Subject: Watering robot for cemetery beds, 25 a year

We equip municipal cemeteries, one site at a time, and need a battery-driven robot that carries water along the paths and sprays the graves and beds beside them. The gardeners can no longer keep up by hand in dry summers. We add the site map, radio and sometimes a sensor, so leave us somewhere to bolt these on without drilling.

Rate it for a payload of 215 kg, with at least 180 litres of usable water. It waters to one side, from 1 to 3.5 m out. It drives at 0.8 m/s or more, for 10 hours on a charge, on slopes up to 12 %. Our chargers are for 48 V; allow 800 W of continuous drive power. It must fit through 1,000 mm gates with everything that sticks out, turn within a 2 m circle, clear stones 80 mm high, and keep its wheels on the ground where one side lies 50 mm lower. Empty, it may weigh 200 kg, for our trailer ramp.

Site standpipes fill from above. They need an opening of at least 180 mm, no higher than 1 m. The robot stands outdoors, IP65, and a gardener must be able to drain it before frost.

Visitors walk beside it. It must stop by itself for people, to EN 60204-1, and have emergency stops within reach at front and rear.

The drive wheels come from our spares store: 4.80/4.00-8, 410 mm across and 130 wide, four M12 bolts on a 100 mm circle, 60 mm centre hole.

We aim at 30,000 euros a robot, built and tested. A small sheet-metal and machine shop will make it, with two fitters. There is money for one simple mould, none for press tools.

**Design reasoning**

**What the paths demand**

The full robot is 380 kg: 165 kg empty and 215 kg of payload. On 12 % the slope pulls with 380 × 9.81 × 0.119 = 444 N. Soft gravel at 5 % rolling resistance adds 186 N, so the drives need 630 N. Ten hours from a 2,900 Wh battery leave 290 W on average.

The gate and the turning circle settle the outline. The spray head overhangs one side, so the body stays 700 mm wide, with the tyres inside that width.

**Choices that shape the robot**

| Question | Chosen | Rejected, and why |
|---|---|---|
| Steering | Two driven wheels, two castors | Steered axle: at 640 wheelbase and 35° its outer corner sweeps a circle of nearly 3 m. Four driven wheels: twice the drives, and they scrub the gravel |
| Uneven ground | Castors on a rocker | Rigid frame: one wheel lifts. Single castor: all the rear load on one narrow tyre |
| Drive between the tyres | Motor above its gearbox, with belt | In line: gearbox 149 + motor and encoder 114 = 263 a side, 526 for two, but the tyres stand 440 apart |
| Tank | Moulded HDPE, 5 mm | Welded stainless, 1.5 mm: about 28 kg against 11 for 2.4 m² of wall, and long seams on every tank |
| Frame | Bolted slot profile | Welded steel tube: similar weight, but needs a jig, and the integrator would have to drill it |
| Aiming | Head set by hand, throw set by pump speed | Two sealed motor axes: more cost, and cables across moving joints |

The price decides the last row. It also keeps the one mould for the tank.

**Carrying 215 kg**

The tank holds 204 litres and lies on a 6.35 mm aluminium plate. Two 40 × 40 profiles, the spines, run beneath it. If they alone carry 2,110 N at the tank's middle, 220 behind the axle on a 640 span, each sees 152 N m. At a section modulus of 5.5 cm³ that is 28 MPa.

The rest of the frame stands on the plate. The head rail on top has free slots for the integrator's brackets.

**Two wheels that pull, hold and turn**

- **Torque.** Each wheel needs 315 N × 0.205 m = 65 N m. A 400 W motor gives 0.91 N m × 2 (belt) × 50 (gearbox) × 0.9 = 82 N m. The gearbox is rated at 110 N m. A current limit of 19 A puts the peak at 173, against its 180, but at 192 if belt and gears lose nothing. It must come down to 17 A, which gives 172 even then; the model still has 19.
- **Brake.** It sits on the gearbox's input and holds the wheel even if the belt breaks. Two brakes of 2 N m hold 2 × 2 × 50 / 0.205 = 975 N, against 444 N of slope.
- **Bearings.** With the centre of mass an estimated 202 behind the axle and the castor wheels trailing at 705, a drive wheel carries about 1,330 N. The wheel's middle stands 73 outside the inner bearing and the pair is 36 apart, so the outer 6206 takes 1,330 × 73 / 36 = 2.7 kN. A side force of half the wheel's load, at the tyre's foot, adds 665 × 205 / 36 = 3.8 kN. Its static rating is about 11 kN.
- **Shaft.** The 25 mm stub is weakest at its keyseat. Taken as 21 mm round, it sees 95 MPa at peak torque. Doubled for the notch that is 190, against some 250 that tempered 42CrMo4 bears in reversed torsion.

The drive box runs 20 clear of each tyre.

**Keeping four wheels down**

The castors stand 440 apart on a plate that rocks on a 20 mm pin. Metal cups stop it at 7.5°, after rubber buffers have taken up the blow. That allows 2 × 220 × sin 7.5° = 57 mm between the castors. The rocker and castors are passive; the ground moves them.

**From standpipe to bed**

The filler is 200 wide, with a sieve and a collar. A sump under the tank floor feeds the pump, which stands in a bay under a step in the tank. This keeps the pump inside the body's length. The suction hose nowhere dips on its way up, so it drains back. For frost, the gardener opens the drain valve and takes out the plugs of strainer and pump. The hose to the head has a drain mode: the reset button, held for 5 seconds at a standstill, opens the solenoid valve and locks the drives until the key is turned off.

The head has 91 jets of 1.6 mm, or 183 mm² in all. At 45 l/min that is 4.1 m/s through the holes and about 6 m/s once the jets contract, which carries about 4 m. At 12 l/min the water lands about 0.8 m out. A clamp holds the head's pan and a knob its tilt.

**Stopping for visitors**

A safety scanner ahead of the tyres watches the lane 170 above the ground. Two more watch the flanks, where the tail swings. A stop ramps the wheels down at 1.5 m/s². From 0.9 m/s that takes 0.9² / (2 × 1.5) = 0.27 m, plus 0.11 m of reaction, within a field of 0.8 m. Torque then goes off and the brakes fall: category 1. A lidar looks for low objects, and a foam switch strip backs it up at creeping speed. The strip spans both wheel tracks, 570 + 130 = 700, ahead of the tyres; one of 370 between them would leave the tracks to the lidar alone. Its folded carrier stays 20 clear of the tread.

**What the shop makes**

| Pieces | Material | Process and what it asks |
|---|---|---|
| Frame, spines, head rail, rocker beam | 6063-T6 slot profile | Sawn, drilled; square ends, two mitres on the head rail |
| Chassis plates, boxes, panels, brackets | 5052-H32 | Laser-cut, folded; the battery box's rear wall is welded on, as the brake can't close so deep a trough |
| Top cover, sieve, collar | Stainless 304 | Laser-cut, folded or rolled |
| Cabinet and door | DC01, powder-coated | Laser-cut, folded; cabinet welded before coating |
| Bearing housings, pivot blocks, clamp | 6061-T6 | Turned or milled; bearing seats bored in one set-up |
| Wheel shafts; hubs | 42CrMo4; C45 | Turned, seats ground |
| Tank; sump | HDPE | Rotation-moulded; turned and welded on |
| Head shell and face | Stainless 304 | Spun over mandrels |
| Gaskets | Foam | Cut from sheet |

Motors, gearboxes, wheels, castors, battery, pump, valves, scanners and controls are bought, except for one small input/output board.

**Cables, assembly and service**

The cables from battery, pump bay and flank scanners run under the mounting plate and enter the cabinet from below through glands, after a drip loop. None crosses a driven joint.

The fitters start with plate and spines, then hang the rocker under them and set lower frame and pump on top. The drive box is assembled on the bench and bolted up, followed by the battery box and wheels. Tank, upper frame, cover, head, panels and cabinet close the build.

The battery slides out to the left once two knobs are off. A cover at the rear opens the way to the strainer and the pump's plug.

**Check against the brief**

| Target | Verdict |
|---|---|
| Payload 215 kg | To be tested on rough ground: 28 MPa in the spines, standing. The full tank takes 204 kg of it, which leaves 11 for added equipment |
| 180 l usable | To be tested: 204 l held, an estimated 9 l left at full flow, more on slopes |
| Spray 1 to 3.5 m | To be tested: 0.8 to 4 m calculated |
| 0.8 m/s | Met on the level and uphill: 0.9 m/s. Missed on falls over 5 %, where the computer keeps to 0.5 until the brakes are changed and tested as listed below |
| 12 % slope; 800 W, 48 V | Slope met: 800 N against 630. 800 W without a break isn't shown: two 400 W motors give it, but in a closed box, whose heat has to be worked out and then tested |
| 10 hours | To be tested: 290 W on average. On soft gravel the full robot takes 186 × 0.8 = 149 W at the wheels, before losses, controls and up to 300 W for the pump; a day's use of each has to be added up first |
| Gate 1,000 mm | Met: 833 driving straight with the head facing the bed, at most some 930 with head and castor swung to their worst |
| 2 m turning circle | Met where the ground around is clear: at most 1.76 m. Missed between hedges or gravestones: the flank fields look 500 out from the body, and objects there will stop a turn. Tight spots need a slower turn with shorter fields, at the front too, worked out together so that the tail still stops short of a leg. The flank planes slant, and come down to 200 above the ground only 280 out; the circle leaves √(1,000² − 752²) − 350 = 309 beside those scanners, 752 behind the axle, so the test must include someone on the ground |
| 80 mm stones | Met: 100 under the drive box |
| 50 mm unevenness | Met: 57 |
| 200 kg empty | Met at the design mass of 165 kg; to be weighed |
| Filler 180 mm, under 1 m | Met: 200, rim at 907 |
| Wheels from the store | Met: hub with 100 circle and 60 pilot |
| Room to bolt on | Met: head rail slots |
| IP65; frost draining | To be tested; pump, flow meter, solenoid valve, level sensor, switch strip, rod aerials and the receiver's aerial have no IP class in the model yet, and must be ordered with IP65. The pressure hose drains back only while its solenoid valve is held open, so the controls have a drain mode that opens it with the drives locked. Whether the valve lets water run backwards without pump pressure must be checked |
| Stops for people | Missed beside the drive tyres, as listed below; to be tested elsewhere. Emergency stops met: buttons on the cabinet's right side, 755 high, and the rear panel, 780 high |
| 30,000 euros | Not costed; parts, work and tests must be before release, and the two fitters' hours checked for 25 a year. Stock profile, folded sheet, one mould and the hand-set head serve it |

Weak spots, of which I accept only the last two:

- A wedge beside each drive tyre is hidden from the scanners. A foot there can be run over, so each front corner needs a scanner that looks back along the tyre, which adds to the price. Where the two can stand, and how they are wired with only 7 terminals free, has still to be worked out. None of the changes named in this list, in the table and under Torque is in the model that follows, and it can't be released before they all are.
- If the supply fails at speed, a part-filled or empty robot can hop on its castors. The computer therefore keeps to 0.5 m/s on falls over 5 %. On the level that doesn't help: the brakes must bite in two steps, first too softly to lift an empty robot's castors, then, when a part-filled one would already stand, with the full 975 N that stops a full one on a fall. The full robot will then roll further, and a test on a 12 % fall must show that it still stands within the front field's 0.8 m. The first step's force and length, and what times it without the supply, have still to be worked out.
- Belts are changed with the drive box on the bench.
- The main fuses are reached only with the battery out.

design.py (build123d, millimetres) builds the pieces and their assembly, and ends with product, the parts list, where each made piece names the folder of its shop programs. Its other words: bodies: what moves as one, the first standing still; joins: how the copies of a body hold; joints: a tree, each at 0 in the pose drawn; stops: copies that meet at the end of a range; couples: gears, screws, belts and cables; rolls: how it runs on the floor; cables: drawn only; order: each copy with the way it comes from, and how far; show: about six seconds of the product at work; along: threaded on before the wire is fixed; bends: pressed aside as the other moves; carries: the load of its use; yearly: how many are made in a year; spec: the ratings, loads, sizes and flows of such a product; drives: what moves each axis; tools: tool points with their payload. Part 1 of 5:

FILE: design.py
"""Watering robot: a tank on two driven wheels and two castors, with a shower head on its left side."""

from copy import deepcopy
from functools import cache
from math import asin, atan2, cos, degrees, hypot, radians, sin, tan

from build123d import *


# The drive axle lies at x = 0; the cabinet end is the front, and leads whenever the robot drives by itself.
UP, DOWN, FRONT, REAR, LEFT, RIGHT = (0, 0, 1), (0, 0, -1), (-1, 0, 0), (1, 0, 0), (0, -1, 0), (0, 1, 0)
SIDES = (-1, 1)  # left, right
CUT = Mode.SUBTRACT

# Stock sheet
GA18, GA16, GA14, GA11, GA10 = 1.21, 1.52, 1.9, 3.04, 3.42
PLATE_3_16, PLATE_1_4, PLATE_3_8 = 4.76, 6.35, 9.53
GASKET, FLOOR_GASKET, COVER_GASKET = 4, 6.35, 4.76  # closed-cell foam, squeezed 28 to 34 % against metal stops
GASKET_STOP, COVER_STANDOFF = 2.66, 8
CLEAR = {3: 3.4, 4: 4.5, 5: 5.5, 6: 6.6, 8: 9, 10: 11, 12: 13.5, 16: 16.3, 20: 20.5}  # clearance holes by thread
PITCH = {3: 0.5, 4: 0.7, 5: 0.8, 6: 1, 8: 1.25, 10: 1.5, 12: 1.75}
CLINCH_HOLE, STANDOFF_HOLE = {4: 5.4, 5: 6.4, 6: 8.7}, {3: 4.2, 5: 7.1}
BUTTON_HOLE = 22.3  # IEC 60947-5-1
G1, G3_4, G1_4 = 33.25, 26.44, 13.16  # ISO 228 pipe threads
PIPE_PITCH, PIPE_CORE = {G1: 2.309, G3_4: 1.814, G1_4: 1.337}, {G3_4: 24.61, G1_4: 11.8}  # tap drills; 24.61 is 31/32 inch

# Slot profile 40 x 40, slot 8
BAR, SLOT, LIP, SLOT_DEPTH, SLOT_ROOM, SLOT_FLOOR = 40, 8.2, 4.3, 11.5, 20, 13.6
CORE_BORE, CORNER_VOID, CORNER_WALL = 6.8, 5.5, 2.2
HEAD_HOLE, CORE_TAP = 14, 26  # lets an M8 head through the lips; thread depth in the core
HALF = BAR / 2

# Wheels: 4.80/4.00-8 tractor tread, 130 over the lugs, on rims 3.75 x 8
WHEEL_D, TYRE_W, TRACK = 410, 130, 570
LUGS, LUG_H, LUG_W, LUG_SWEEP = 16, 15, 20, 50
RIM_SEAT, RIM_FLANGE, RIM_W, RIM_WELL, RIM_T, DISC_T = 203.2, 230, 95, 176, 2.5, 3
WHEEL_PCD, WHEEL_PILOT = 100, 60
AXLE_Z = WHEEL_D / 2

# Chassis and body
BODY_L, BODY_W, BODY_X = 1040, 696, 250
DECK_UNDER, UPRIGHT_L, UPRIGHT_Y = 425, 356, 215
SPINE_Y = 120
X0, X1, Y1 = BODY_X - BODY_L / 2, BODY_X + BODY_L / 2, BODY_W / 2
SIDE_RAIL_L, MEMBER_L, RAIL_Y = BODY_L - 4, BODY_W - 2 * BAR, Y1 - HALF  # the rails end clear of the panels' bends
CORNER_RELIEF, RELIEF_RUN, RELIEF_RAMP = 1, 34, 2  # of mounting plate and top cover
SPINE_UNDER, DECK = DECK_UNDER - BAR, DECK_UNDER + PLATE_1_4
LOWER_Z = DECK + HALF
UPPER_Z = LOWER_Z + BAR + UPRIGHT_L
TOP = UPPER_Z + HALF
ROOF = TOP + GA18
PANEL_BOTTOM, PANEL_PITCH, RETURN_Y, RETURN_BOTTOM = 429, 280, 195, 462
PANEL_XS = [BODY_X + k * PANEL_PITCH for k in (-1.5, -0.5, 0.5, 1.5)]
RETURN_ZS = (495, 790)
REAR_PANEL_W, REAR_PANEL_TOP, REAR_STOP, CHARGE_AT, CHARGE_D = 470, TOP - 3, (0, 780), (-56, 622), 24
DRIP_X, DRIP_H = X1 + 2 * GA14 + 1, 16  # the top cover's lip sheds water over the rear panel
SERVICE_Y, SERVICE_W, SERVICE_TOP, SERVICE_LAP, SERVICE_KNOB_Z = 100, 150, 612, 20, 555  # the way to the strainer and the pump's frost plug
SERVICE_HOLES = [(SERVICE_Y + s * (SERVICE_W + SERVICE_LAP) / 2, SERVICE_KNOB_Z) for s in SIDES]
SPINE_HOLES = [(BODY_X + dx, s * SPINE_Y) for dx in (-440, -150, 150, 310, 440) for s in SIDES]
RAIL_HOLES = [(BODY_X + dx, s * RAIL_Y) for dx in (-460, 0, 460) for s in SIDES]
MEMBER_HOLES = [(X0 + HALF, 0), (X1 - HALF, 0)]
COVER_END_HOLES = [(x, s * 120) for x in (X0 + HALF, X1 - HALF) for s in SIDES]
COVER_SIDE_HOLES = [(BODY_X + 300, -RAIL_Y), (BODY_X + 300, RAIL_Y), (BODY_X - 300, RAIL_Y)]
CLIP_XS, CLIP_Z = [-200 + 195 * k for k in range(5)], 826
DECK_CLIP_XS = [-200 + 225 * k for k in range(4)]
SCANNER_RUN, GRIP_X, OVER_MOTORS = 188, -75, 364  # cable ways under the plate and under the lid

# Drive box and battery box
LID_Z = SPINE_UNDER - PLATE_3_16
BOX_TOP = LID_Z - GASKET_STOP
BOX_X, BOX_Y, CLEARANCE, BOX_CHAMFER, WELD_LAND, FLANGE, FLANGE_HOLE = 155, 200, 100, 40, 5, 34, 18
BOX_IN, BOX_FLOOR, BOX_WALL = BOX_Y - PLATE_3_8, CLEARANCE + 11, BOX_X - GA10
FLANGE_Z, BOX_BEND = BOX_TOP - GA10, 4.5
BOX_CORNER_Y = 172  # outer flange bolts
FLOOR_HATCH, FLOOR_COVER = (160, 300), (208, 348)
FLOOR_HOLES = [(x, y) for x in (-93, 0, 93) for y in (-163, -54, 54, 163) if x or abs(y) > FLOOR_HATCH[1] / 2]
GUSSET_H, GUSSET_SPAN = 70, 28  # a pair at each screw leads the axle's load from the wall straight to the spine
TRAY_X0, TRAY_X1, TRAY_Y, TRAY_FLOOR, TRAY_SKIRT = 225, 380, 150, 147, 127  # on the right the box runs on to the drive box's width
TRAY_X, TRAY_IN, TRAY_FAR = (TRAY_X0 + TRAY_X1) / 2, TRAY_Y - PLATE_3_16, BOX_Y - PLATE_3_16
KNOB_PITCH, KNOB_Z, COVER_STOP_Z, HANDLE_Z, HANDLE_L, HANDLE_H, HANDLE_ROD, HANDLE_R = 110, 357, 136, 315, 80, 36, 7.938, 14
HANDLE_TAP = (4, 9, 12)  # thread, its depth, the drill's depth
KNOB_XS = [TRAY_X + s * KNOB_PITCH / 2 for s in SIDES]
KNOB_HOLES, COVER_STOPS = [(x, KNOB_Z) for x in KNOB_XS], [(x, COVER_STOP_Z) for x in KNOB_XS]
PACK_HOLES = [(TRAY_X + s * 40, z) for s in SIDES for z in (197, 293)]  # the cover is the front of the battery's drawer
HANDLE_HOLES = [(TRAY_X, HANDLE_Z + s * HANDLE_L / 2 - HANDLE_L / 4) for s in SIDES]
HATCH, BATTERY_COVER, COVER_Z = (146, 195), (165, 242), 249  # the handle draws the battery out to the left
HATCH_Z = TRAY_FLOOR + GA10 + HATCH[1] / 2 - 0.5
BOX_HOLES = [(s * (BOX_X + FLANGE_HOLE), t * SPINE_Y) for s in SIDES for t in SIDES]
BOX_CORNER_HOLES = [(s * (BOX_X + FLANGE_HOLE), t * BOX_CORNER_Y) for s in SIDES for t in SIDES]
TRAY_HOLES = [(x, t * SPINE_Y) for x in (TRAY_X0 - FLANGE_HOLE, TRAY_X1 + FLANGE_HOLE) for t in SIDES]
TRAY_CORNER_HOLES = [(x, BOX_CORNER_Y) for x, y in TRAY_HOLES if y > 0]
LID_X0, LID_X1 = -BOX_X - FLANGE, TRAY_X1 + FLANGE
BATTERY, BATTERY_NOSE = (144, 190, 342), 6  # 9.4 l: 13 x 12 cells 21700 in two layers of 6 x 14 places, under the protection board
DOCK, DOCK_AT, DOCK_PINS, DOCK_FEET = (60, 84, 22), (TRAY_X + 40, 333), (42, 312), 40  # blind-mate plug on the far wall; its guide pins' span and height
FUSE_Y, FUSE_Z, FUSE_BOX, FUSE_FEET, FUSE_PITCH = 62, 359, (110, 32, 32), 70, 18  # reached through the hatch, so only with the battery out
CONTROLLER_Z, CONTROLLER_FEET, CONTACTOR_Y, CONTACTOR_ZS, WALL_FEET = 245, 120, -135, (195, 275), 50
RESISTOR_AT, JUNCTION_AT, BACKUP_AT = (CONTACTOR_Y, 235), (135, 275), (135, 200)  # on the drive box's rear wall
GLAND_Z, BATTERY_GLAND_Y, FEED_GLAND_Y, CHARGE_GLAND_Y, FRONT_GLAND_Y = 357, FUSE_Y + FUSE_PITCH, -20, CHARGE_AT[0], 76
VENT_HOLE, VENT_Y = 16.5, 0  # each box breathes through a membrane vent M16, high in the sheltered gap between the two
LIDAR_X, LIDAR_Z, LIDAR_D, LIDAR_H, LIDAR_BOLTS = -222, 290, 103, 72, [(-30, 255), (30, 255)]
# The front safety scanner hangs under the lidar, ahead of the tyres: it sees the whole lane and both sides, 170 above the ground.
# Its stop field reaches 800 beyond the door
SHELF_Z, SHELF_BOLTS = 238, [(-42, 203), (42, 203)]
# The lidar finds what lies under that plane, in the lane and in both wheel tracks, from 1 m ahead; the robot then stops, or creeps on at 0.15 m/s.
# The switch strip is a foam bumper for that creep: it trips after 8 and the robot stands 26 further on. Its nose gives 60, its ends 45, and it leads the scanner by 80.
# It spans both wheel tracks
STRIP_X, STRIP_Z, STRIP_L, STRIP_H, STRIP_FEET, CARRIER_Z, CARRIER_BOLT_Z = -237, 124, TRACK + TYRE_W, 40, 440, 140, 168
STRIP_DEPTH, STRIP_NOSE, STRIP_SWEEP, STRIP_TAP, STRIP_TAP_DROP = 92, 530, 15, 10, 5
CARRIER_W, CARRIER_FEET, CARRIER_RIM = 370, 280, 20  # the carrier passes between the tyres; ahead of them a rim of its shelf stiffens the front wall
STRIP_RUN, STRIP_CLIP_ZS = 160, (225, 305)  # its lead is clipped up the drive box's front wall, clear of the tyre
# Two more scanners, behind the rocker, watch the flanks into which the tail swings. Their planes fall outward, over the castors,
# and lie under 200 from 280 beside the body to the field's end at 500. The left one stands tucked in, out of the spray
SCANNER_W, SCAN_DEPTH, SCANNER_FEET = 60, 65, [(-18, -20), (-18, 20)]  # it scans this far from its base
FLANK_X, FLANK_TILT, LEFT_EYE, LEFT_FEET = 752, 25, (-210, 394), (734, 758)
RIGHT_KNEE, RIGHT_REACH, RIGHT_FEET = 282, 38, (180, 250)

# Wheel drive, measured outward from the robot's middle along the axle
GEAR_RATIO, MOTOR_TEETH, GEAR_TEETH, BELT_PITCH, BELT_W, BELT_BACK = 50, 20, 40, 5, 15, 1.7  # HTD 5M, 375 long
MOTOR_RISE, PULLEY_AT, PULLEY_W, BRACKET_AT = 111.4, 9, 21, 35  # a new belt can be slipped in between the left and the right pulleys
MOTOR_FLANGE, MOTOR_PILOT, MOTOR_PCD, MOTOR_SHAFT, MOTOR_L, ENCODER_L = 60, 50, 70, 14, 94, 20
GEAR_D, GEAR_FLANGE, GEAR_PILOT, GEAR_PCD, INPUT_PILOT, INPUT_PCD, OUTPUT_D = 90, 116, 70, 98, 60, 76, 25
UNIT_AT = BRACKET_AT + PLATE_1_4
GEAR_L = BOX_IN - UNIT_AT
BRAKE_L, BRAKE_DISC = 32, (64, 16, 22)  # on the gearbox's input, so that it holds the wheel without the belt
SHAFT_D, BEARING_D, BEARING_W, BEARING_SPAN, CIRCLIP_D, CIRCLIP_W = 30, 62, 16, 20, 65, 2.15  # 6206, DIN 472
SEAT_GRIP = 0.03  # N7 on the bearings' outer rings
SEAL_BORE, SEAL_D, SEAL_W = 42, 55, 7  # DIN 3760
HOUSING_D, HOUSING_FLANGE, HOUSING_FLANGE_T, HOUSING_PILOT_L, HOUSING_WEB = 76, 118, 12, 4, 3
BEARING_AT = BOX_Y + 4
BEARING_END = BEARING_AT + 2 * BEARING_W + BEARING_SPAN
HOUSING_END = BEARING_END + HOUSING_WEB + SEAL_W + 1
HUB_FACE, HUB_FLANGE, HUB_FLANGE_T, HUB_BARREL, HUB_PILOT_L = 300, 124, 15, 56, 6
WEDGE_T = 2.5  # wedge-lock washers
HUB_END = HUB_FACE + HUB_PILOT_L
SHAFT_AT, COLLAR_AT, COLLAR_D, SHAFT_END = 150, 194, 37, HUB_END - 1
KEY, KEY_AT, KEYSEAT, KEY_PLAY = (8, 7, 32), (172, 286), 4, 0.3  # DIN 6885 A
PULLEY_KEY, PULLEY_KEYSEAT, HUB_WASHER = (5, 5, 16), 3, (42, PLATE_1_4)

# Rocker and castors
CASTOR_X, CASTOR_Y, CASTOR_H, CASTOR_D, CASTOR_W, TRAIL = 640, 220, 295, 260, 85, 65
CASTOR_PLATE, CASTOR_BOLTS = (135, 110, 5), (105, 80)  # EN 12532 plate
FORK_GAP, FORK_T, CASTOR_HUB_W, CASTOR_RIM_D = 104, 5, 60, 112
CASTOR_AXLE, CASTOR_BEARING_D, CASTOR_BEARING_W, CASTOR_SPACER = 20, 47, 14, 25  # 6204
ROCKER_PLATE, ROCKER_BEAM_L, ROCKER_BEAM_YS = (150, 570), 460, (-144, -48, 48, 144)
ROCKER_TOP = CASTOR_H + PLATE_3_8
PIVOT_Z = (ROCKER_TOP + DECK_UNDER) / 2
BLOCK_RISE, BLOCK_W, BLOCK_T, BLOCK_R, BLOCK_FOOT, BLOCK_FEET = DECK_UNDER - PIVOT_Z, 80, 25, 23, 22, 52
LUG_X, PIN_D, PIN_L, BUSH_D, BUSH_FLANGE = 50, 20, 188, 24, 2  # the pin lines up all four blocks before their screws are tightened
HANGER_X = LUG_X + BLOCK_T + BUSH_FLANGE + 0.3
BUFFER_D, BUFFER_H, BUFFER_STUD = 30, 25, 13
CUP_D, CUP_BORE, CUP_H, CUP_FLOOR, CUP_BEVEL = 44, 35, 22, 3, 0.5  # each buffer stands in a cup, whose rim stops the beam when the rubber has given 3
CUP_EDGE = (SPINE_UNDER - CUP_H - PIVOT_Z, SPINE_Y + ((CUP_D / 2) ** 2 - (SLOT / 2) ** 2) ** 0.5)  # where the lips of the beam's slot meet it
ROCK = degrees(atan2(*CUP_EDGE) + asin((PIVOT_Z - ROCKER_TOP - BAR) / hypot(*CUP_EDGE)))
CASTOR_HOLES = [(s * CASTOR_BOLTS[0] / 2, t * CASTOR_BOLTS[1] / 2) for s in SIDES for t in SIDES]
LUG_HOLES = [(CASTOR_X + s * LUG_X, t * BLOCK_FEET / 2) for s in SIDES for t in SIDES]
HANGER_HOLES = [(CASTOR_X + s * HANGER_X, t * BLOCK_FEET / 2) for s in SIDES for t in SIDES]

# Tank and pump bay
MAT_T, TANK_L, TANK_W, TANK_TOP, TANK_WALL, TANK_R = 5, 940, 600, 858, 5, 15  # 204 l; 1 % over size it still has 5 a side in the frame
TANK_FLOOR, BAY_X, BAY_TOP = DECK + MAT_T, 590, 650  # the pump set lifts out over the cross member
NECK_D, NECK_TOP, FILLER_D, SIEVE_D, SIEVE_PCD = 254, 880, 200, 236, 216
COLLAR_BORE, COLLAR_H, INSERT_HOLE = 227, 26, 5
RIB_XS, RIB_W, RIB_DEPTH, CHANNEL_W, CHANNEL_DEPTH = (-10, 160, 370), 60, 10, 76, 46
NICHE_W, NICHE_DEPTH, NICHE_RUN = 60, 36, 24  # a channel in the rear wall takes the stop button's plug and its lead
ROOF_BEADS, FLOOR_BEADS, BEAD_R, BEAD_DEPTH = (-60, 70, 520, 640), range(-100, 501, 150), 30, 12
ROOF_BEAD_L, FLOOR_BEAD_L = 470, 390  # the water runs round the floor's beads to the sump
STRAP_XS, STRAP_W = (-130, 450), 40
# The sump is welded under the tank's floor and hangs through the mounting plate, beside the battery box.
# The outlet leaves a flat on its rear side; silt settles below that, over the drain valve.
SUMP_X, SUMP_Y, SUMP_D, SUMP_H, SUMP_FLAT, SUMP_PLAY = 264, 246, 75, 110, 33, 8
SUMP_HOLE, SUMP_MOUTH, SUMP_BORE, SUMP_DEPTH, OUTLET_DROP = 50, 45, 36, 90, 56
OUTLET_X, OUTLET_Z = SUMP_X + SUMP_FLAT, TANK_FLOOR - OUTLET_DROP
SUCTION_BORE, SUCTION_OD, HOSE_BORE, HOSE_OD, TAIL_L = 25, 32, 19, 26, 28
GAUGE_Y, GAUGE_Z = -250, 468  # in still water; the flow meter counts the 11 l that lie under it
GAUGE_BOSS, BOSS_FLANGE_T = (16, 32, 22, 14), 4  # hole in the tank, weld flange, barrel, height
SUCTION_SLOPE, SUCTION_R, HOSE_WAY, HOSE_WAY_X, WAY_R = 50, 100, (72, 52), 620, 20  # the hose rises all the way to the pump, so that it drains back
PRESSURE_R, HANGER_ANGLE, HANGER_REACH = 80, 62, 24  # a clip on the left panel holds the pressure hose in its bend
ROW_X, ROW_Z, UPPER_ROW_Z, MOUNT_H = 680, 500, 582, 15
VALVE_L, STRAINER_L, PUMP_Y, VOLUTE_L, ELBOW_L, METER_L, SOLENOID_L = 46, 80, 32, 60, 22, 70, 76
OUTLET_PORT_Y = PUMP_Y - VOLUTE_L / 2
SUMP_WAY = (SUMP_D / 2 + SUMP_FLAT + VALVE_L + TAIL_L + 2 * SUMP_PLAY, SUMP_D + 2 * SUMP_PLAY)  # the sump goes through with both valves on
SUMP_WAY_X = SUMP_X - SUMP_D / 2 - SUMP_PLAY + SUMP_WAY[0] / 2
PUMP_FEET = [(ROW_X + s * 30, y) for s in SIDES for y in (-60, -160)]
GROMMETS, GROMMET_HOLE = [(612, CHARGE_GLAND_Y), (612, 56), (612, -80)], 16
DISTRIBUTOR_AT, DISTRIBUTOR_FEET = (612, 150), 96

# Head rail, riser and shower head
HEAD_RAIL_X, HEAD_RAIL_L, HEAD_RAIL_FEET = 18, 530, 400
RISER_X, RISER_Y, RISER_D, RISER_WALL, RISER_R, RISER_LEAN, RISER_KNEE = -10, -283, 19.05, 1.5, 40, 45, 958
TILT_Z, TILT, HEAD_OFFSET = 1028, 20, 62
TILT_Y = RISER_Y - (TILT_Z - RISER_KNEE) * tan(radians(RISER_LEAN))
SOCKET_THREAD, SOCKET_DEPTH, SOCKET_L, SOCKET_SEAT = 30, 26, 62, 19.1
FOOT_D, FOOT_TOP, FOOT_SEAT = 25, 72, 30  # the turned foot that the tube is welded into
RISER_FOOT, RISER_SHORT = ROOF + FOOT_TOP - FOOT_SEAT, 8  # the tube ends this far from the elbow's axis
CLAMP_H, CLAMP_W, CLAMP_JAW, CLAMP_FEET, CLAMP_REACH, CLAMP_SLIT, SLIT_END, CLAMP_SCREW = 30, 64, 36, 40, 23, 2, -22, 14.5
ELBOW_D, SPIGOT_D, SPIGOT_AT, SPIGOT_END, KNOB_AT, RING_AT = 28, 20, 18, 50, 28, 42
SWIVEL_D, SWIVEL_END, SWIVEL_FLAT, NECK_SEAT, HEAD_NECK_D, WATERWAY = 36, 80, 15, 18, 24, 14
HEAD_D, HEAD_BACK, HEAD_CONE, HEAD_RIM, ROSE_D, ROSE_H, HEAD_HOLE_D = 175, 58, 82, 98, 92, 14, 20
JET_D, JET_RINGS, JET_PITCH = 1.6, 5, 7.5  # the pump's speed sets the throw: 12 to 45 l/min leave at 1.6 to 6 m/s and land 0.8 to 4 m out
DOME_R, FAN = 270, 8  # the jets fan out to 600 across at 2 m
TILT_RANGE = (-66.8, 165.2)  # the shell meets the head rail, and the riser

# Beacon
BEACON_AT, BEACON_D, BEACON_LENS, BEACON_TOP, LENS_THREAD = (686, -374), 50, 949, 1017, 45

# Cabinet 380 x 380 x 210
CAB_W, CAB_H, CAB_D, CAB_Z = 380, 380, 210, 640
DOOR_FLANGE, DOOR_GAP, CAB_LIP, GUTTER, DOOR_SEAL = 14, 5, 22, 13.5, 6
CAB_BACK = X0 - GA14 - GA11
DOOR_X = CAB_BACK - CAB_D
CAB_FRONT = DOOR_X + DOOR_FLANGE + DOOR_GAP
CAB_MOUTH = CAB_W / 2 - CAB_LIP
HINGE_AT, HINGE_PIN, DOOR_SWING = (DOOR_X + 9.5, 8 - CAB_W / 2), 4, 104.7
EAR_T, DOOR_PLAY = GA10, 0.8  # the door rides on a washer
LOCK_Y, LOCK_L, CAM_T = 140, 20, PLATE_3_16
AERIAL_X, AERIAL_YS, AERIAL_H = -318, (-135, -45, 45, 135), 125
PUCK_AT, PUCK_D, PUCK_H = (-410, -140), 60, 16
RECEIVER, RECEIVER_AT, RECEIVER_FEET, WHIP_AT = (120, 140, 55), (-388, 706), (90, 110), (-12, 28)
STOP_AT, KEY_SWITCH_AT, RELEASE_AT, RESET_AT = [(-415, 755 - 60 * k) for k in range(4)]  # on the right wall
BUTTON_L, PLUG_THREAD, PLUG_AXIS, PLUG_TAIL = 38, 8, 21, 32  # angled M12 plug, IEC 61076-2-101
GLAND_ROWS = (-368, -408)  # ahead of the terminal strip, whose wires enter from the front
CAB_GLANDS = {name: (GLAND_ROWS[row], y, d) for name, row, y, d in (
    ("left scanner", 0, -150, 16), ("feed", 0, -105, 20), ("pump", 0, -60, 20), ("lidar", 0, -18, 16), ("strip", 0, 18, 16), ("bay", 0, 60, 20), ("control", 0, 105, 20),
    ("beacon", 1, -128, 16), ("receiver", 1, -82, 16), ("front scanner", 1, -39, 16), ("right scanner", 1, 39, 16))}  # x, y, thread
CAB_VENT = (GLAND_ROWS[1], 82)  # membrane vent in the floor
# Electronics plate; y, and z from the cabinet's middle
E_PLATE, E_FEET, E_STANDOFF = 326, 304, 10
E_FACE = CAB_BACK - E_STANDOFF - GA14
DIN_L, DIN_ZS, DIN_FEET = 316, (-120, 0), 250  # EN 60715, 35 x 7.5; the wires have 23 or more above the terminal strip, and 26 below
COMPUTER_AT, ROUTER_AT, BOARD_AT, IMU_AT = (-84, 114), (16, 109), (89, 113), (148, 104)
TERMINAL_COUNT, TERMINAL_PITCH, END_CLAMP = 42, 6.2, 5
TERMINALS, COMPUTER, ROUTER, IMU = (TERMINAL_COUNT * TERMINAL_PITCH + 2 * END_CLAMP, 83.5, 47.5), (112, 96, 52), (50, 76, 40), (22, 44, 14)
COMPUTER_EAR, ROUTER_EAR, IMU_EAR, UNIT_EAR_T = (62, 0), (0, 44), (0, 28), 2
BOARD, BOARD_FEET, BOARD_T, BOARD_STANDOFF = (84, 90), (76, 82), 1.6, 8
PLUG_PITCH = 3.81
BOARD_PLUGS = {"supply": (-24, -36), "valve and beacon": (4, -36), "pump": (24, -36), "sensors": (34, 4), "bus": (-34, 12)}
MODULES = {"Safety controller": (-88, 135, 97, 120), "Converter 24 V": (5, 40, 110, 100), "Converter 12 V": (49, 36, 90, 55),
           "Pump contactor": (94, 45, 70, 70), "Fuse block": (137, 36, 80, 60)}  # y, width, height, depth


# ---------------------------------------------------------------- features

def facing(point, way=UP, x=None):
    """A place whose z points along way."""
    return Location(Plane(origin=point, z_dir=way, x_dir=x or (RIGHT if abs(way[0]) == 1 else REAR)))


def circle_of(pcd, count, start=0):
    return [(pcd / 2 * cos(radians(start + 360 * k / count)), pcd / 2 * sin(radians(start + 360 * k / count))) for k in range(count)]


def corners(size, at=(0, 0)):
    return [(at[0] + s * size[0] / 2, at[1] + t * size[1] / 2) for s in SIDES for t in SIDES]


def pair(span, at=(0, 0)):
    return [(at[0] + s * span / 2, at[1]) for s in SIDES]


def slab(w, h, z0, z1, r=0, at=((0, 0),), on=Plane.XY, mode=Mode.ADD):
    """Extrudes rectangles from z0 to z1 above a plane."""
    with BuildSketch(on.offset(z0)) as outline:
        with Locations(*at):
            RectangleRounded(w, h, r) if r else Rectangle(w, h)
    extrude(outline.sketch, z1 - z0, mode=mode)


def rod(d, z0, z1, at=((0, 0),), on=Plane.XY, mode=Mode.ADD):
    """Extrudes circles from z0 to z1 above a plane."""
    with BuildSketch(on.offset(z0)) as outline:
        with Locations(*at):
            Circle(d / 2)
    extrude(outline.sketch, z1 - z0, mode=mode)


def bore(d, z0, z1, at=((0, 0),), on=Plane.XY):
    rod(d, z0, z1, at, on, CUT)


def hexagon(flats, z0, z1, on=Plane.XY, mode=Mode.ADD):
    with BuildSketch(on.offset(z0)) as outline:
        RegularPolygon(flats / 2, 6, major_radius=False)
    extrude(outline.sketch, z1 - z0, mode=mode)


def rounded(points, on=Plane.XY):
    """A polygon of (u, v) or (u, v, corner radius)."""
    with BuildSketch(on) as outline:
        with BuildLine():
            Polyline(*[p[:2] for p in points], close=True)
        make_face()
        for u, v, r in [p for p in points if len(p) > 2]:
            fillet(outline.vertices().sort_by_distance((u, v, 0))[0], r)
    return outline.sketch


def prism(points, z0, z1, on=Plane.XY, mode=Mode.ADD):
    extrude(rounded(points, on.offset(z0)), z1 - z0, dir=on.z_dir, mode=mode)


def turned(profile, mode=Mode.ADD):
    """Revolves a profile of (diameter, z) or (diameter, z, corner radius) about Z."""
    revolve(rounded([(p[0] / 2, *p[1:]) for p in profile], Plane.XZ), Axis.Z, mode=mode)


def folded(path, t, r=None):
    """The section of a sheet that lies to the left of path; r is the inside radius, unless a point has its own."""
    ways = [(Vector(*b[:2]) - Vector(*a[:2])).normalized() for a, b in zip(path, path[1:])]
    near, far = [], []
    for point, before, after in zip(path, ways[:1] + ways, ways + ways[-1:]):
        middle = before + after
        other = Vector(*point[:2]) + Vector(-middle.Y, middle.X) * (t / (1 + before.dot(after)))
        inside, turn = point[2] if len(point) > 2 else r or t, before.cross(after).Z
        radii = [(), ()] if abs(turn) < 1e-9 else [(inside + t,), (inside,)][::1 if turn > 0 else -1]
        near.append((*point[:2], *radii[0]))
        far.append((other.X, other.Y, *radii[1]))
    return near + far[::-1]


def tapped(d, thread, drilled, top, at=((0, 0),), on=Plane.XY, pitch=None):
    """Blind tapped holes from top down, with their core holes and drill points."""
    core = d - (pitch or PITCH[d])
    bore(d, top - thread, top, at, on)
    blind(core, drilled, top, at, on)


def blind(d, depth, top, at=((0, 0),), on=Plane.XY):
    """Drilled holes from top down, ending in a 140 degree point."""
    point = d / 2 * tan(radians(20))
    bore(d, top - depth, top, at, on)
    with Locations(*[on.location * Pos(u, v, top - depth - point / 2) for u, v in at]):
        Cone(0, d / 2, point, mode=CUT)


def relief(d, z, width, over):
    """A groove round a shaft along Z, from the diameter over down to d."""
    turned([(d, z), (over, z), (over, z + width), (d, z + width)], CUT)


def keyseat(key, depth, d, z):
    """A round-ended keyseat in the top (+y) of a shaft along Z."""
    with BuildSketch(Plane.XZ.offset(depth - d / 2)) as seat:
        with Locations((0, z)):
            SlotOverall(key[2], key[0], rotation=90)
    extrude(seat.sketch, -d, mode=CUT)


def keyway(key, depth, d, z0, z1):
    """The keyway in a bore along Z, clear of the key's back."""
    high = d / 2 - depth + key[1] + KEY_PLAY
    slab(key[0], high, z0, z1, at=[(0, high / 2)], mode=CUT)


UNDER = Plane.XY.rotated((180, 0, 0))  # looks down: its z is -z


# ---------------------------------------------------------------- profiles (along Z, about their middle)

@cache
def profile_section():
    with BuildSketch() as section:
        RectangleRounded(BAR, BAR, 4)
        half = [(SLOT / 2, HALF + 1), (SLOT / 2, HALF - LIP), (SLOT_ROOM / 2, HALF - LIP),
                (SLOT_ROOM / 2, HALF - SLOT_DEPTH + (SLOT_ROOM - SLOT_FLOOR) / 2), (SLOT_FLOOR / 2, HALF - SLOT_DEPTH)]
        with PolarLocations(0, 4):
            Polygon(*half[::-1], *[(-u, v) for u, v in half], align=None, mode=CUT)
        Circle(CORE_BORE / 2, mode=CUT)
        with GridLocations(*[BAR - 2 * CORNER_WALL - CORNER_VOID] * 2, 2, 2):
            RectangleRounded(CORNER_VOID, CORNER_VOID, 1.8, mode=CUT)
    return section.sketch


def slot_bar(length, cross_holes=(), tapped_ends=False):
    """The screws of the cross holes come from +x; their heads bear on the slot's floor."""
    with BuildPart() as bar:
        extrude(profile_section(), length / 2, both=True)
        for z in cross_holes:
            bore(CLEAR[8], -HALF, HALF, [(0, z)], Plane.YZ)
            bore(HEAD_HOLE, HALF - LIP - 1, HALF, [(0, z)], Plane.YZ)
        if tapped_ends:
            for end in (Plane.XY, UNDER):
                bore(8, length / 2 - CORE_TAP, length / 2, on=end)
    return bar.part


SIDE_RAIL_HOLES = [s * (BODY_L / 2 - HALF) for s in SIDES]
MEMBER_CROSS_HOLES = [s * UPRIGHT_Y for s in SIDES]
HEAD_RAIL_HOLES = [s * HEAD_RAIL_FEET / 2 for s in SIDES]


def make_side_rail():
    return slot_bar(SIDE_RAIL_L, SIDE_RAIL_HOLES)


def make_cross_member():
    return slot_bar(MEMBER_L, MEMBER_CROSS_HOLES, tapped_ends=True)


def make_upright():
    return slot_bar(UPRIGHT_L, tapped_ends=True)


def make_spine():
    return slot_bar(BODY_L)


def make_rocker_beam():
    return slot_bar(ROCKER_BEAM_L)


def make_head_rail():
    with BuildPart() as rail:
        add(slot_bar(HEAD_RAIL_L, HEAD_RAIL_HOLES))
        for s in SIDES:
            end = s * HEAD_RAIL_L / 2
            prism([(-HALF, end), (HALF, end - s * BAR), (HALF, end)], -HALF, HALF, Plane.XZ, CUT)
    return rail.part


# ---------------------------------------------------------------- body

def body_outline(r):
    """The corners stand clear of the side panels' bends, and lead their returns onto the cross members."""
    end, corner = BODY_L / 2, BODY_L / 2 - CORNER_RELIEF
    quarter = [(end, Y1 - RELIEF_RUN - RELIEF_RAMP), (corner, Y1 - RELIEF_RUN), (corner, Y1, r)]
    half = [(p[0], -p[1], *p[2:]) for p in quarter[::-1]] + quarter
    return [(BODY_X + s * p[0], *p[1:]) for s in SIDES for p in half[::s]]


def make_mounting_plate():
    with BuildPart() as plate:
        prism(body_outline(4), 0, PLATE_1_4)
        bore(CLEAR[8], 0, PLATE_1_4, SPINE_HOLES + RAIL_HOLES + MEMBER_HOLES + HANGER_HOLES + RIGHT_HOLES)
        bore(CLEAR[6], 0, PLATE_1_4, PUMP_FEET)
        slab(*SUMP_WAY, 0, PLATE_1_4, WAY_R, [(SUMP_WAY_X, SUMP_Y)], mode=CUT)
        slab(*HOSE_WAY, 0, PLATE_1_4, WAY_R, [(HOSE_WAY_X, SUMP_Y)], mode=CUT)
        bore(GROMMET_HOLE, 0, PLATE_1_4, GROMMETS)
        bore(5, 0, PLATE_1_4, DISTRIBUTOR_HOLES)
    return plate.part


DISTRIBUTOR_HOLES = [(DISTRIBUTOR_AT[0], DISTRIBUTOR_AT[1] + s * DISTRIBUTOR_FEET / 2) for s in SIDES]
RIGHT_HOLES = [(X1 - HALF, y) for y in RIGHT_FEET]


HANGER_AT = (RISER_X + PRESSURE_R - (PRESSURE_R + HANGER_REACH) * cos(radians(HANGER_ANGLE)), UPPER_ROW_Z + PRESSURE_R - (PRESSURE_R + HANGER_REACH) * sin(radians(HANGER_ANGLE)))


def make_side_panel():
    """Wraps round both corners; its inner face is y = 0."""
    end, reach = BODY_L / 2, Y1 - RETURN_Y
    with BuildPart() as panel:
        prism(folded([(end, reach), (end, 0), (-end, 0), (-end, reach)], GA14), PANEL_BOTTOM, ROOF)
        slab(2 * BODY_L, reach, PANEL_BOTTOM, RETURN_BOTTOM, at=[(0, 14 + reach / 2)], mode=CUT)
        bore(CLEAR[8], 0, GA14, [(x - BODY_X, z) for x in PANEL_XS for z in (LOWER_Z, UPPER_Z)], Plane.XZ)
        bore(CLEAR[6], 0, GA14, [(HANGER_AT[0] - BODY_X, HANGER_AT[1])], Plane.XZ)
        bore(CLEAR[8], -BODY_L, BODY_L, [(Y1 - UPRIGHT_Y, z) for z in RETURN_ZS], Plane.YZ)
    return panel.part


def make_rear_panel():
    with BuildPart() as panel:
        slab(REAR_PANEL_W, REAR_PANEL_TOP - RETURN_BOTTOM, 0, GA14, 5, [(0, (REAR_PANEL_TOP + RETURN_BOTTOM) / 2)])
        slab(SERVICE_W, 2 * (SERVICE_TOP - RETURN_BOTTOM), 0, GA14, 12, [(SERVICE_Y, RETURN_BOTTOM)], mode=CUT)
        bore(CLEAR[8], 0, GA14, [(s * UPRIGHT_Y, z) for s in SIDES for z in RETURN_ZS])
        bore(CLINCH_HOLE[5], 0, GA14, SERVICE_HOLES)
        bore(BUTTON_HOLE, 0, GA14, [REAR_STOP])
        bore(CHARGE_D + 0.3, 0, GA14, [CHARGE_AT])
    return panel.part


def make_service_cover():
    top = SERVICE_TOP + SERVICE_LAP
    with BuildPart() as cover:
        slab(SERVICE_W + 2 * SERVICE_LAP, top - RETURN_BOTTOM, 0, GA14, 8, [(SERVICE_Y, (top + RETURN_BOTTOM) / 2)])
        bore(CLEAR[5], 0, GA14, SERVICE_HOLES)
    return cover.part


HEAD_RAIL_SCREWS = [(HEAD_RAIL_X + dx, -RAIL_Y) for dx in HEAD_RAIL_HOLES]


def make_top_cover():
    with BuildPart() as cover:
        prism(body_outline(3), 0, GA18)
        prism(folded([(X1, 0), (DRIP_X, 0), (DRIP_X, -DRIP_H)], GA18), 0.5 - RETURN_Y, RETURN_Y - 0.5, Plane.XZ)
        bore(NECK_D + 14, 0, GA18, [(BODY_X, 0)])
        bore(SOCKET_THREAD + 0.3, 0, GA18, [(RISER_X, RISER_Y)])
        bore(CLEAR[8], 0, GA18, COVER_END_HOLES + COVER_SIDE_HOLES + HEAD_RAIL_SCREWS)
    return cover.part


BEACON_REACH, BEACON_HOLE, BRACKET_HOLE = -Y1 - GA14 - BEACON_AT[1], 16.5, (PANEL_XS[-1] - BEACON_AT[0], UPPER_Z - ROOF)


def make_beacon_bracket():
    """Its back is y = 0, its top z = 0, the beacon's axis x = 0."""
    with BuildPart() as bracket:
        prism(folded([(0, -36), (0, 0), (-BEACON_REACH - 16, 0)], PLATE_3_16, 7.2), -30, 16, Plane.YZ)
        bore(BEACON_HOLE, -PLATE_3_16, 0, [(0, -BEACON_REACH)])
        bore(CLEAR[8], 0, PLATE_3_16, [BRACKET_HOLE], Plane.XZ)
    return bracket.part


# ---------------------------------------------------------------- drive box and battery box

CONTROLLER_HOLES = corners([CONTROLLER_FEET] * 2, (0, CONTROLLER_Z))
WALL_HOLES = CONTROLLER_HOLES + [p for at in [(CONTACTOR_Y, z) for z in CONTACTOR_ZS] + [RESISTOR_AT, JUNCTION_AT, BACKUP_AT] for p in pair(WALL_FEET, at)]
STRIP_HOLES, CARRIER_BOLTS = pair(STRIP_FEET, (0, STRIP_Z - STRIP_TAP_DROP)), pair(CARRIER_FEET, (0, CARRIER_BOLT_Z))
NOSE_BOLTS = LIDAR_BOLTS + SHELF_BOLTS + CARRIER_BOLTS
FUSE_HOLES, DOCK_HOLES = pair(FUSE_FEET, (FUSE_Y, FUSE_Z)), pair(DOCK_FEET, DOCK_AT)
CORNER_HOLES = BOX_CORNER_HOLES + TRAY_CORNER_HOLES
LID_HOLES = BOX_HOLES + TRAY_HOLES + CORNER_HOLES


def make_drive_tub():
    half = [(BOX_X - BOX_CHAMFER, BOX_FLOOR), (BOX_X, BOX_FLOOR + BOX_CHAMFER), (BOX_X, FLANGE_Z), (BOX_X + FLANGE, FLANGE_Z)]
    with BuildPart() as tub:
        prism(folded([(-x, z) for x, z in half[::-1]] + half, GA10, BOX_BEND), -BOX_IN, BOX_IN, Plane.XZ)
        bore(CLEAR[8], FLANGE_Z, BOX_TOP, BOX_HOLES + BOX_CORNER_HOLES)
        bore(CLEAR[5], 0, BOX_X, WALL_HOLES, Plane.YZ)
        bore(CLEAR[20], 0, BOX_X, [(BATTERY_GLAND_Y, GLAND_Z)], Plane.YZ)
        bore(CLEAR[20], -BOX_X, 0, [(FRONT_GLAND_Y, GLAND_Z)], Plane.YZ)
        bore(VENT_HOLE, 0, BOX_X, [(VENT_Y, GLAND_Z)], Plane.YZ)
        bore(CLINCH_HOLE[6], -BOX_X, 0, NOSE_BOLTS, Plane.YZ)
        slab(*FLOOR_HATCH, BOX_FLOOR, BOX_FLOOR + GA10, 12, mode=CUT)
        bore(STANDOFF_HOLE[5], BOX_FLOOR, BOX_FLOOR + GA10, FLOOR_HOLES)
    return tub.part


def make_box_gusset():
    """Fills the corner under the tub's flange: x runs out from the wall, y up to the flange."""
    reach, corner = FLANGE - 2, BOX_BEND + 1
    with BuildPart() as gusset:
        prism([(0, -corner), (corner, 0), (reach, 0), (reach, -10, 4), (10, -GUSSET_H, 4), (0, -GUSSET_H)], -PLATE_3_16 / 2, PLATE_3_16 / 2)
    return gusset.part


def make_floor_cover():
    with BuildPart() as cover:
        slab(*FLOOR_COVER, 0, GA10, 12)
        bore(CLEAR[5], 0, GA10, FLOOR_HOLES)
    return cover.part


def make_floor_gasket():
    with BuildPart() as gasket:
        slab(*FLOOR_COVER, 0, FLOOR_GASKET, 12)
        slab(*FLOOR_HATCH, 0, FLOOR_GASKET, 12, mode=CUT)
        bore(STANDOFF_HOLE[5] + 0.4, 0, FLOOR_GASKET, FLOOR_HOLES)
    return gasket.part


def make_drive_cheek():
    """About the axle; its bore centres both gearbox and bearing housing."""
    x, low, top = BOX_X + WELD_LAND, CLEARANCE - AXLE_Z, BOX_TOP - AXLE_Z
    half = [(x - BOX_CHAMFER - 3, low, 10), (x, low + BOX_CHAMFER + 3, 10), (x, top - 30, 10), (BOX_X + FLANGE, top - 10, 5), (BOX_X + FLANGE, top)]
    with BuildPart() as cheek:
        prism(half + [(-p[0], *p[1:]) for p in half[::-1]], 0, PLATE_3_8)
        bore(GEAR_PILOT, 0, PLATE_3_8)
        bore(CLEAR[8], 0, PLATE_3_8, circle_of(GEAR_PCD, 6))
    return cheek.part


def lid_blank(t, hole):
    with BuildPart() as blank:
        slab(LID_X1 - LID_X0, 2 * BOX_Y, 0, t, 4, [((LID_X0 + LID_X1) / 2, 0)])
        bore(hole, 0, t, LID_HOLES)
    return blank.part


def make_chassis_lid():
    return lid_blank(PLATE_3_16, CLEAR[8])


STOP_D = 16


def make_gasket_stop():
    return plain_ring(CLEAR[8], STOP_D, GASKET_STOP)


def make_lid_gasket():
    with BuildPart() as gasket:
        add(lid_blank(GASKET, STOP_D + 0.4))
        slab(2 * BOX_WALL - 10, 2 * BOX_IN - 10, 0, GASKET, 10, mode=CUT)
        slab(TRAY_X1 - TRAY_X0 - 16, TRAY_IN + TRAY_FAR - 10, 0, GASKET, 10, [(TRAY_X, (TRAY_FAR - TRAY_IN) / 2)], mode=CUT)
    return gasket.part


def make_battery_tray():
    """Front wall and floor."""
    with BuildPart() as tray:
        prism(folded([(TRAY_X0 - FLANGE, FLANGE_Z), (TRAY_X0, FLANGE_Z), (TRAY_X0, TRAY_FLOOR), (TRAY_X1, TRAY_FLOOR)], GA10, BOX_BEND), -TRAY_FAR, TRAY_IN, Plane.XZ)
        bore(CLEAR[8], FLANGE_Z, BOX_TOP, TRAY_HOLES + TRAY_CORNER_HOLES)
        bore(CLEAR[20], TRAY_X0, TRAY_X, [(BATTERY_GLAND_Y, GLAND_Z)], Plane.YZ)
        bore(VENT_HOLE, TRAY_X0, TRAY_X, [(VENT_Y, GLAND_Z)], Plane.YZ)
    return tray.part


def make_battery_wall():
    """The rear wall is welded on, as the brake can't close so deep a trough."""
    with BuildPart() as wall:
        prism(folded([(TRAY_X1, TRAY_FLOOR + GA10), (TRAY_X1, FLANGE_Z), (TRAY_X1 + FLANGE, FLANGE_Z)], GA10, BOX_BEND), -TRAY_FAR, TRAY_IN, Plane.XZ)
        bore(CLEAR[8], FLANGE_Z, BOX_TOP, TRAY_HOLES + TRAY_CORNER_HOLES)
        bore(CLEAR[20], TRAY_X, TRAY_X1, [(y, GLAND_Z) for y in (CHARGE_GLAND_Y, FEED_GLAND_Y)], Plane.YZ)
        bore(CLEAR[5], TRAY_X, TRAY_X1, FUSE_HOLES, Plane.YZ)
    return wall.part


def about_tray(points):
    return [(x - TRAY_X, z) for x, z in points]


END_X = (TRAY_X1 - TRAY_X0) / 2 + WELD_LAND
END_OUTLINE = [(-END_X, TRAY_SKIRT, 10), (END_X, TRAY_SKIRT, 10), (END_X, BOX_TOP), (-END_X, BOX_TOP)]


def make_battery_end():
    with BuildPart() as end:
        prism(END_OUTLINE, 0, PLATE_3_16)
        slab(*HATCH, 0, PLATE_3_16, 2, [(0, HATCH_Z)], mode=CUT)
        bore(STANDOFF_HOLE[5], 0, PLATE_3_16, about_tray(KNOB_HOLES + COVER_STOPS))
    return end.part


def make_battery_back():
    with BuildPart() as back:
        prism(END_OUTLINE, 0, PLATE_3_16)
        bore(CLEAR[5], 0, PLATE_3_16, about_tray(DOCK_HOLES))
    return back.part


def make_battery_cover():
    with BuildPart() as cover:
        slab(*BATTERY_COVER, 0, PLATE_3_16, 8, [(0, COVER_Z)])
        bore(CLEAR[5], 0, PLATE_3_16, about_tray(KNOB_HOLES))
        bore(CLEAR[6], 0, PLATE_3_16, about_tray(PACK_HOLES))
        bore(CLEAR[4], 0, PLATE_3_16, about_tray(HANDLE_HOLES))
    return cover.part


def make_cover_gasket():
    with BuildPart() as gasket:
        slab(*BATTERY_COVER, 0, COVER_GASKET, 8, [(0, COVER_Z)])
        slab(*HATCH, 0, COVER_GASKET, 2, [(0, HATCH_Z)], mode=CUT)
        bore(STANDOFF_HOLE[5] + 0.4, 0, COVER_GASKET, about_tray(KNOB_HOLES + COVER_STOPS))
    return gasket.part


def make_cover_handle():
    x = HANDLE_L / 2
    with BuildPart() as handle:
        with BuildLine() as path:
            FilletPolyline((-x, 0, 0), (-x, 0, HANDLE_H), (x, 0, HANDLE_H), (x, 0, 0), radius=HANDLE_R)
        with BuildSketch():
            with Locations((-x, 0)):
                Circle(HANDLE_ROD / 2)
        sweep(path=path.wire())
        tapped(*HANDLE_TAP, 0, pair(HANDLE_L), UNDER)
    return handle.part


def make_lidar_bracket():
    with BuildPart() as bracket:
        prism(folded([(-BOX_X, SHELF_Z + 4), (-BOX_X, LIDAR_Z), (LIDAR_X - 40, LIDAR_Z)], GA10, BOX_BEND), -48, 48, Plane.XZ)
        bore(CLEAR[6], -BOX_X - GA10, -BOX_X, LIDAR_BOLTS, Plane.YZ)
        bore(CLEAR[6], LIDAR_Z - GA10, LIDAR_Z, pair(44, (LIDAR_X, 0)))
    return bracket.part


SHELF_HOLES = [(LIDAR_X - v, u) for u, v in SCANNER_FEET]


def make_scanner_bracket():
    with BuildPart() as bracket:
        prism(folded([(-BOX_X, SHELF_Z - 50), (-BOX_X, SHELF_Z), (LIDAR_X - 32, SHELF_Z)], GA10, BOX_BEND), -54, 54, Plane.XZ)
        bore(CLEAR[6], -BOX_X - GA10, -BOX_X, SHELF_BOLTS, Plane.YZ)
        bore(CLEAR[6], SHELF_Z - GA10, SHELF_Z, SHELF_HOLES)
    return bracket.part

def make_strip_carrier():
    half = STRIP_L / 2
    with BuildPart() as carrier:
        prism(folded([(STRIP_X, STRIP_Z - STRIP_H / 2), (STRIP_X, CARRIER_Z), (-BOX_X, CARRIER_Z), (-BOX_X, CARRIER_BOLT_Z + 14)], GA10, BOX_BEND), -half, half, Plane.XZ)
        slab(100, 200, CLEARANCE, SHELF_Z, 10, [(STRIP_X + CARRIER_RIM + 50, s * (CARRIER_W / 2 + 100)) for s in SIDES], mode=CUT)  # room for the tyres
        bore(CLEAR[6], -BOX_X - GA10, -BOX_X, CARRIER_BOLTS, Plane.YZ)
        bore(CLEAR[6], STRIP_X - GA10, STRIP_X, STRIP_HOLES, Plane.YZ)
    return carrier.part


# The bases of the flank scanners, left and right: z points into the bracket, x up the slope
SLOPE_Y, SLOPE_Z, WEB_Y = cos(radians(FLANK_TILT)), sin(radians(FLANK_TILT)), -SPINE_Y - HALF
FLANK_BASES = [Plane((FLANK_X, LEFT_EYE[0] + SCAN_DEPTH * SLOPE_Z, LEFT_EYE[1] - SCAN_DEPTH * SLOPE_Y), (0, SLOPE_Y, SLOPE_Z), (0, SLOPE_Z, -SLOPE_Y)),
               Plane((FLANK_X, RIGHT_KNEE + RIGHT_REACH * SLOPE_Y, DECK_UNDER - GA10 - RIGHT_REACH * SLOPE_Z), (0, -SLOPE_Y, SLOPE_Z), (0, SLOPE_Z, SLOPE_Y))]
LEFT_HOLES = [(x, SPINE_UNDER + HALF) for x in LEFT_FEET]


def flank_bracket(path, base):
    """A strip that is folded along path, in y and z, and runs on under a scanner's base."""
    tip = base.origin - base.x_dir * SCANNER_W / 2
    prism(folded(path + [(tip.Y, tip.Z)], GA10, BOX_BEND), FLANK_X - SCANNER_W / 2, FLANK_X + SCANNER_W / 2, Plane.YZ)
    bore(CLEAR[6], 0, GA10, SCANNER_FEET, base)


def make_left_scanner_bracket():
    base, y = FLANK_BASES[0], WEB_Y - GA10
    with BuildPart() as bracket:
        flank_bracket([(y, DECK_UNDER - 4), (y, base.origin.Z + (y - base.origin.Y) * tan(radians(FLANK_TILT)))], base)
        bore(CLEAR[8], -WEB_Y, -y, LEFT_HOLES, Plane.XZ)
    return bracket.part


def make_right_scanner_bracket():
    z = DECK_UNDER - GA10
    with BuildPart() as bracket:
        flank_bracket([(RIGHT_FEET[0] - 14, z), (RIGHT_KNEE, z)], FLANK_BASES[1])
        bore(CLEAR[8], z, DECK_UNDER, RIGHT_HOLES)
    return bracket.part


# ---------------------------------------------------------------- wheel drive (Z is the axle, outward; Y is up)

MOTOR_HOLES, INPUT_HOLES = circle_of(MOTOR_PCD, 4, 45), circle_of(INPUT_PCD, 4, 45)
BELT_TAKE_UP = 4


def make_motor_bracket():
    top = MOTOR_RISE + 40
    with BuildPart() as bracket:
        with BuildSketch():
            with Locations((0, (top - GEAR_D / 2) / 2)):
                RectangleRounded(GEAR_D, top + GEAR_D / 2, 16)
            Circle((INPUT_PILOT + 0.2) / 2, mode=CUT)
            with Locations(*INPUT_HOLES):
                Circle(CLEAR[6] / 2, mode=CUT)
            with Locations((0, MOTOR_RISE)):  # slots: the motor slides to tension the belt
                SlotCenterToCenter(BELT_TAKE_UP, MOTOR_PILOT + 0.3, rotation=90, mode=CUT)
                with Locations(*MOTOR_HOLES):
                    SlotCenterToCenter(BELT_TAKE_UP, CLEAR[5], rotation=90, mode=CUT)
        extrude(amount=PLATE_1_4)
    return bracket.part


# z = 0 is the cheek's outer face
HOUSING_SEAT, HOUSING_L, CIRCLIP_AT = BEARING_END - BOX_Y, HOUSING_END - BOX_Y, BEARING_AT - BOX_Y - CIRCLIP_W
HOUSING_PILOT_SIDE = [(GEAR_PILOT - 1.03, -HOUSING_PILOT_L), (GEAR_PILOT - 0.03, 0.5 - HOUSING_PILOT_L), (GEAR_PILOT - 0.03, 0),
                      (HOUSING_FLANGE - 1, 0), (HOUSING_FLANGE, 0.5), (HOUSING_FLANGE, HOUSING_FLANGE_T)]
HOUSING_BARREL_SIDE = [(HOUSING_D - 2, HOUSING_L), (HOUSING_D, HOUSING_L - 1), (HOUSING_D, HOUSING_FLANGE_T), (HOUSING_FLANGE, HOUSING_FLANGE_T)]
HOUSING_BORE = [(BEARING_D + 1.6, -HOUSING_PILOT_L), (BEARING_D - SEAT_GRIP, 0.8 - HOUSING_PILOT_L), (BEARING_D - SEAT_GRIP, HOUSING_SEAT),
                (SEAL_BORE + 8, HOUSING_SEAT), (SEAL_BORE + 8, HOUSING_SEAT + HOUSING_WEB)]
HOUSING_SEAL_SEAT = [(SEAL_D + 1.6, HOUSING_L), (SEAL_D, HOUSING_L - 0.8), (SEAL_D, HOUSING_SEAT + HOUSING_WEB), HOUSING_BORE[-1]]


def make_bearing_housing():
    with BuildPart() as housing:
        turned(HOUSING_PILOT_SIDE + HOUSING_BARREL_SIDE[-2::-1] + HOUSING_SEAL_SEAT[:-1] + HOUSING_BORE[::-1])
        bore(CIRCLIP_D, CIRCLIP_AT, CIRCLIP_AT + CIRCLIP_W)
        bore(CLEAR[8], 0, HOUSING_FLANGE_T, circle_of(GEAR_PCD, 6))
    return housing.part


# z = 0 is the robot's middle
BEARING_SEAT_D, HUB_SEAT_D, STUB_D = SHAFT_D + 0.01, SHAFT_D - 0.02, OUTPUT_D - 0.02
SHAFT_OUTER_END = [(HUB_SEAT_D - 2, SHAFT_END), (HUB_SEAT_D, SHAFT_END - 1), (HUB_SEAT_D, BEARING_END + 1), (BEARING_SEAT_D, BEARING_END),
                   (BEARING_SEAT_D, BEARING_AT), (COLLAR_D, BEARING_AT), (COLLAR_D, COLLAR_AT)]
SHAFT_INNER_END = [(STUB_D - 2, SHAFT_AT), (STUB_D, SHAFT_AT + 1), (STUB_D, COLLAR_AT), (COLLAR_D, COLLAR_AT)]
SHAFT_TAP = (12, 24, 30)


def make_wheel_shaft():
    with BuildPart() as shaft:
        turned([(0, SHAFT_END)] + SHAFT_OUTER_END + SHAFT_INNER_END[-2::-1] + [(0, SHAFT_AT)])
        keyseat(KEY, KEYSEAT, OUTPUT_D, KEY_AT[0])
        keyseat(KEY, KEYSEAT, SHAFT_D, KEY_AT[1])
        tapped(*SHAFT_TAP, SHAFT_END)
    return shaft.part


def ring_profile(inside, outside, length, edge=0.3):
    return ([(outside - 2 * edge, length), (outside, length - edge), (outside, 0)], [(inside + 2 * edge, length), (inside, length - edge), (inside, 0)])


def ring(inside, outside, length):
    skin, hole = ring_profile(inside, outside, length)
    with BuildPart() as part:
        turned(skin + hole[::-1])
    return part.part


BEARING_SPACER = (SHAFT_D + 0.15, COLLAR_D, BEARING_SPAN)


def make_bearing_spacer():
    return ring(*BEARING_SPACER)


def make_hub_washer():
    return plain_ring(CLEAR[12], *HUB_WASHER)


HUB_BOSS_SIDE = [(SEAL_BORE - 1.6, BEARING_END), (SEAL_BORE, BEARING_END + 2), (SEAL_BORE, HOUSING_END + 1), (HUB_BARREL, HOUSING_END + 1),
                 (HUB_BARREL, HUB_FACE - HUB_FLANGE_T), (HUB_FLANGE - 1, HUB_FACE - HUB_FLANGE_T), (HUB_FLANGE, HUB_FACE - HUB_FLANGE_T + 0.5), (HUB_FLANGE, HUB_FACE)]
HUB_PILOT_SIDE = [(WHEEL_PILOT - 2.1, HUB_END), (WHEEL_PILOT - 0.1, HUB_END - 1), (WHEEL_PILOT - 0.1, HUB_FACE), (HUB_FLANGE, HUB_FACE)]
HUB_BORE = [(SHAFT_D + 1, BEARING_END), (SHAFT_D, BEARING_END + 0.5), (SHAFT_D, HUB_END)]
WHEEL_HOLES = circle_of(WHEEL_PCD, 4, 30)


def make_hub():
    with BuildPart() as hub:
        turned(HUB_BOSS_SIDE + HUB_PILOT_SIDE[-2::-1] + HUB_BORE[::-1])
        keyway(KEY, KEYSEAT, SHAFT_D, BEARING_END, HUB_END)
        bore(12, HUB_FACE - HUB_FLANGE_T, HUB_FACE, WHEEL_HOLES)
    return hub.part


def tip_diameter(teeth):
    return round(teeth * BELT_PITCH / 3.1416 - 1.14, 2)


def timing_pulley(teeth, flanged):
    tip = tip_diameter(teeth)
    with BuildPart() as pulley:
        rod(tip, 0, PULLEY_W)
        bore(3.05, 0, PULLEY_W, circle_of(tip - 1.2, teeth, 270))
        if flanged:
            rod(tip + 5, 0, 1.5)
            rod(tip + 5, PULLEY_W - 1.5, PULLEY_W)
        bore(MOTOR_SHAFT, 0, PULLEY_W)
        keyway(PULLEY_KEY, PULLEY_KEYSEAT, MOTOR_SHAFT, 0, PULLEY_W)
        bore(4, 0, tip, [(0, PULLEY_W / 2)], Plane.XZ)
    return pulley.part


def make_motor_pulley():
    return timing_pulley(MOTOR_TEETH, True)


def make_gearbox_pulley():
    return timing_pulley(GEAR_TEETH, False)
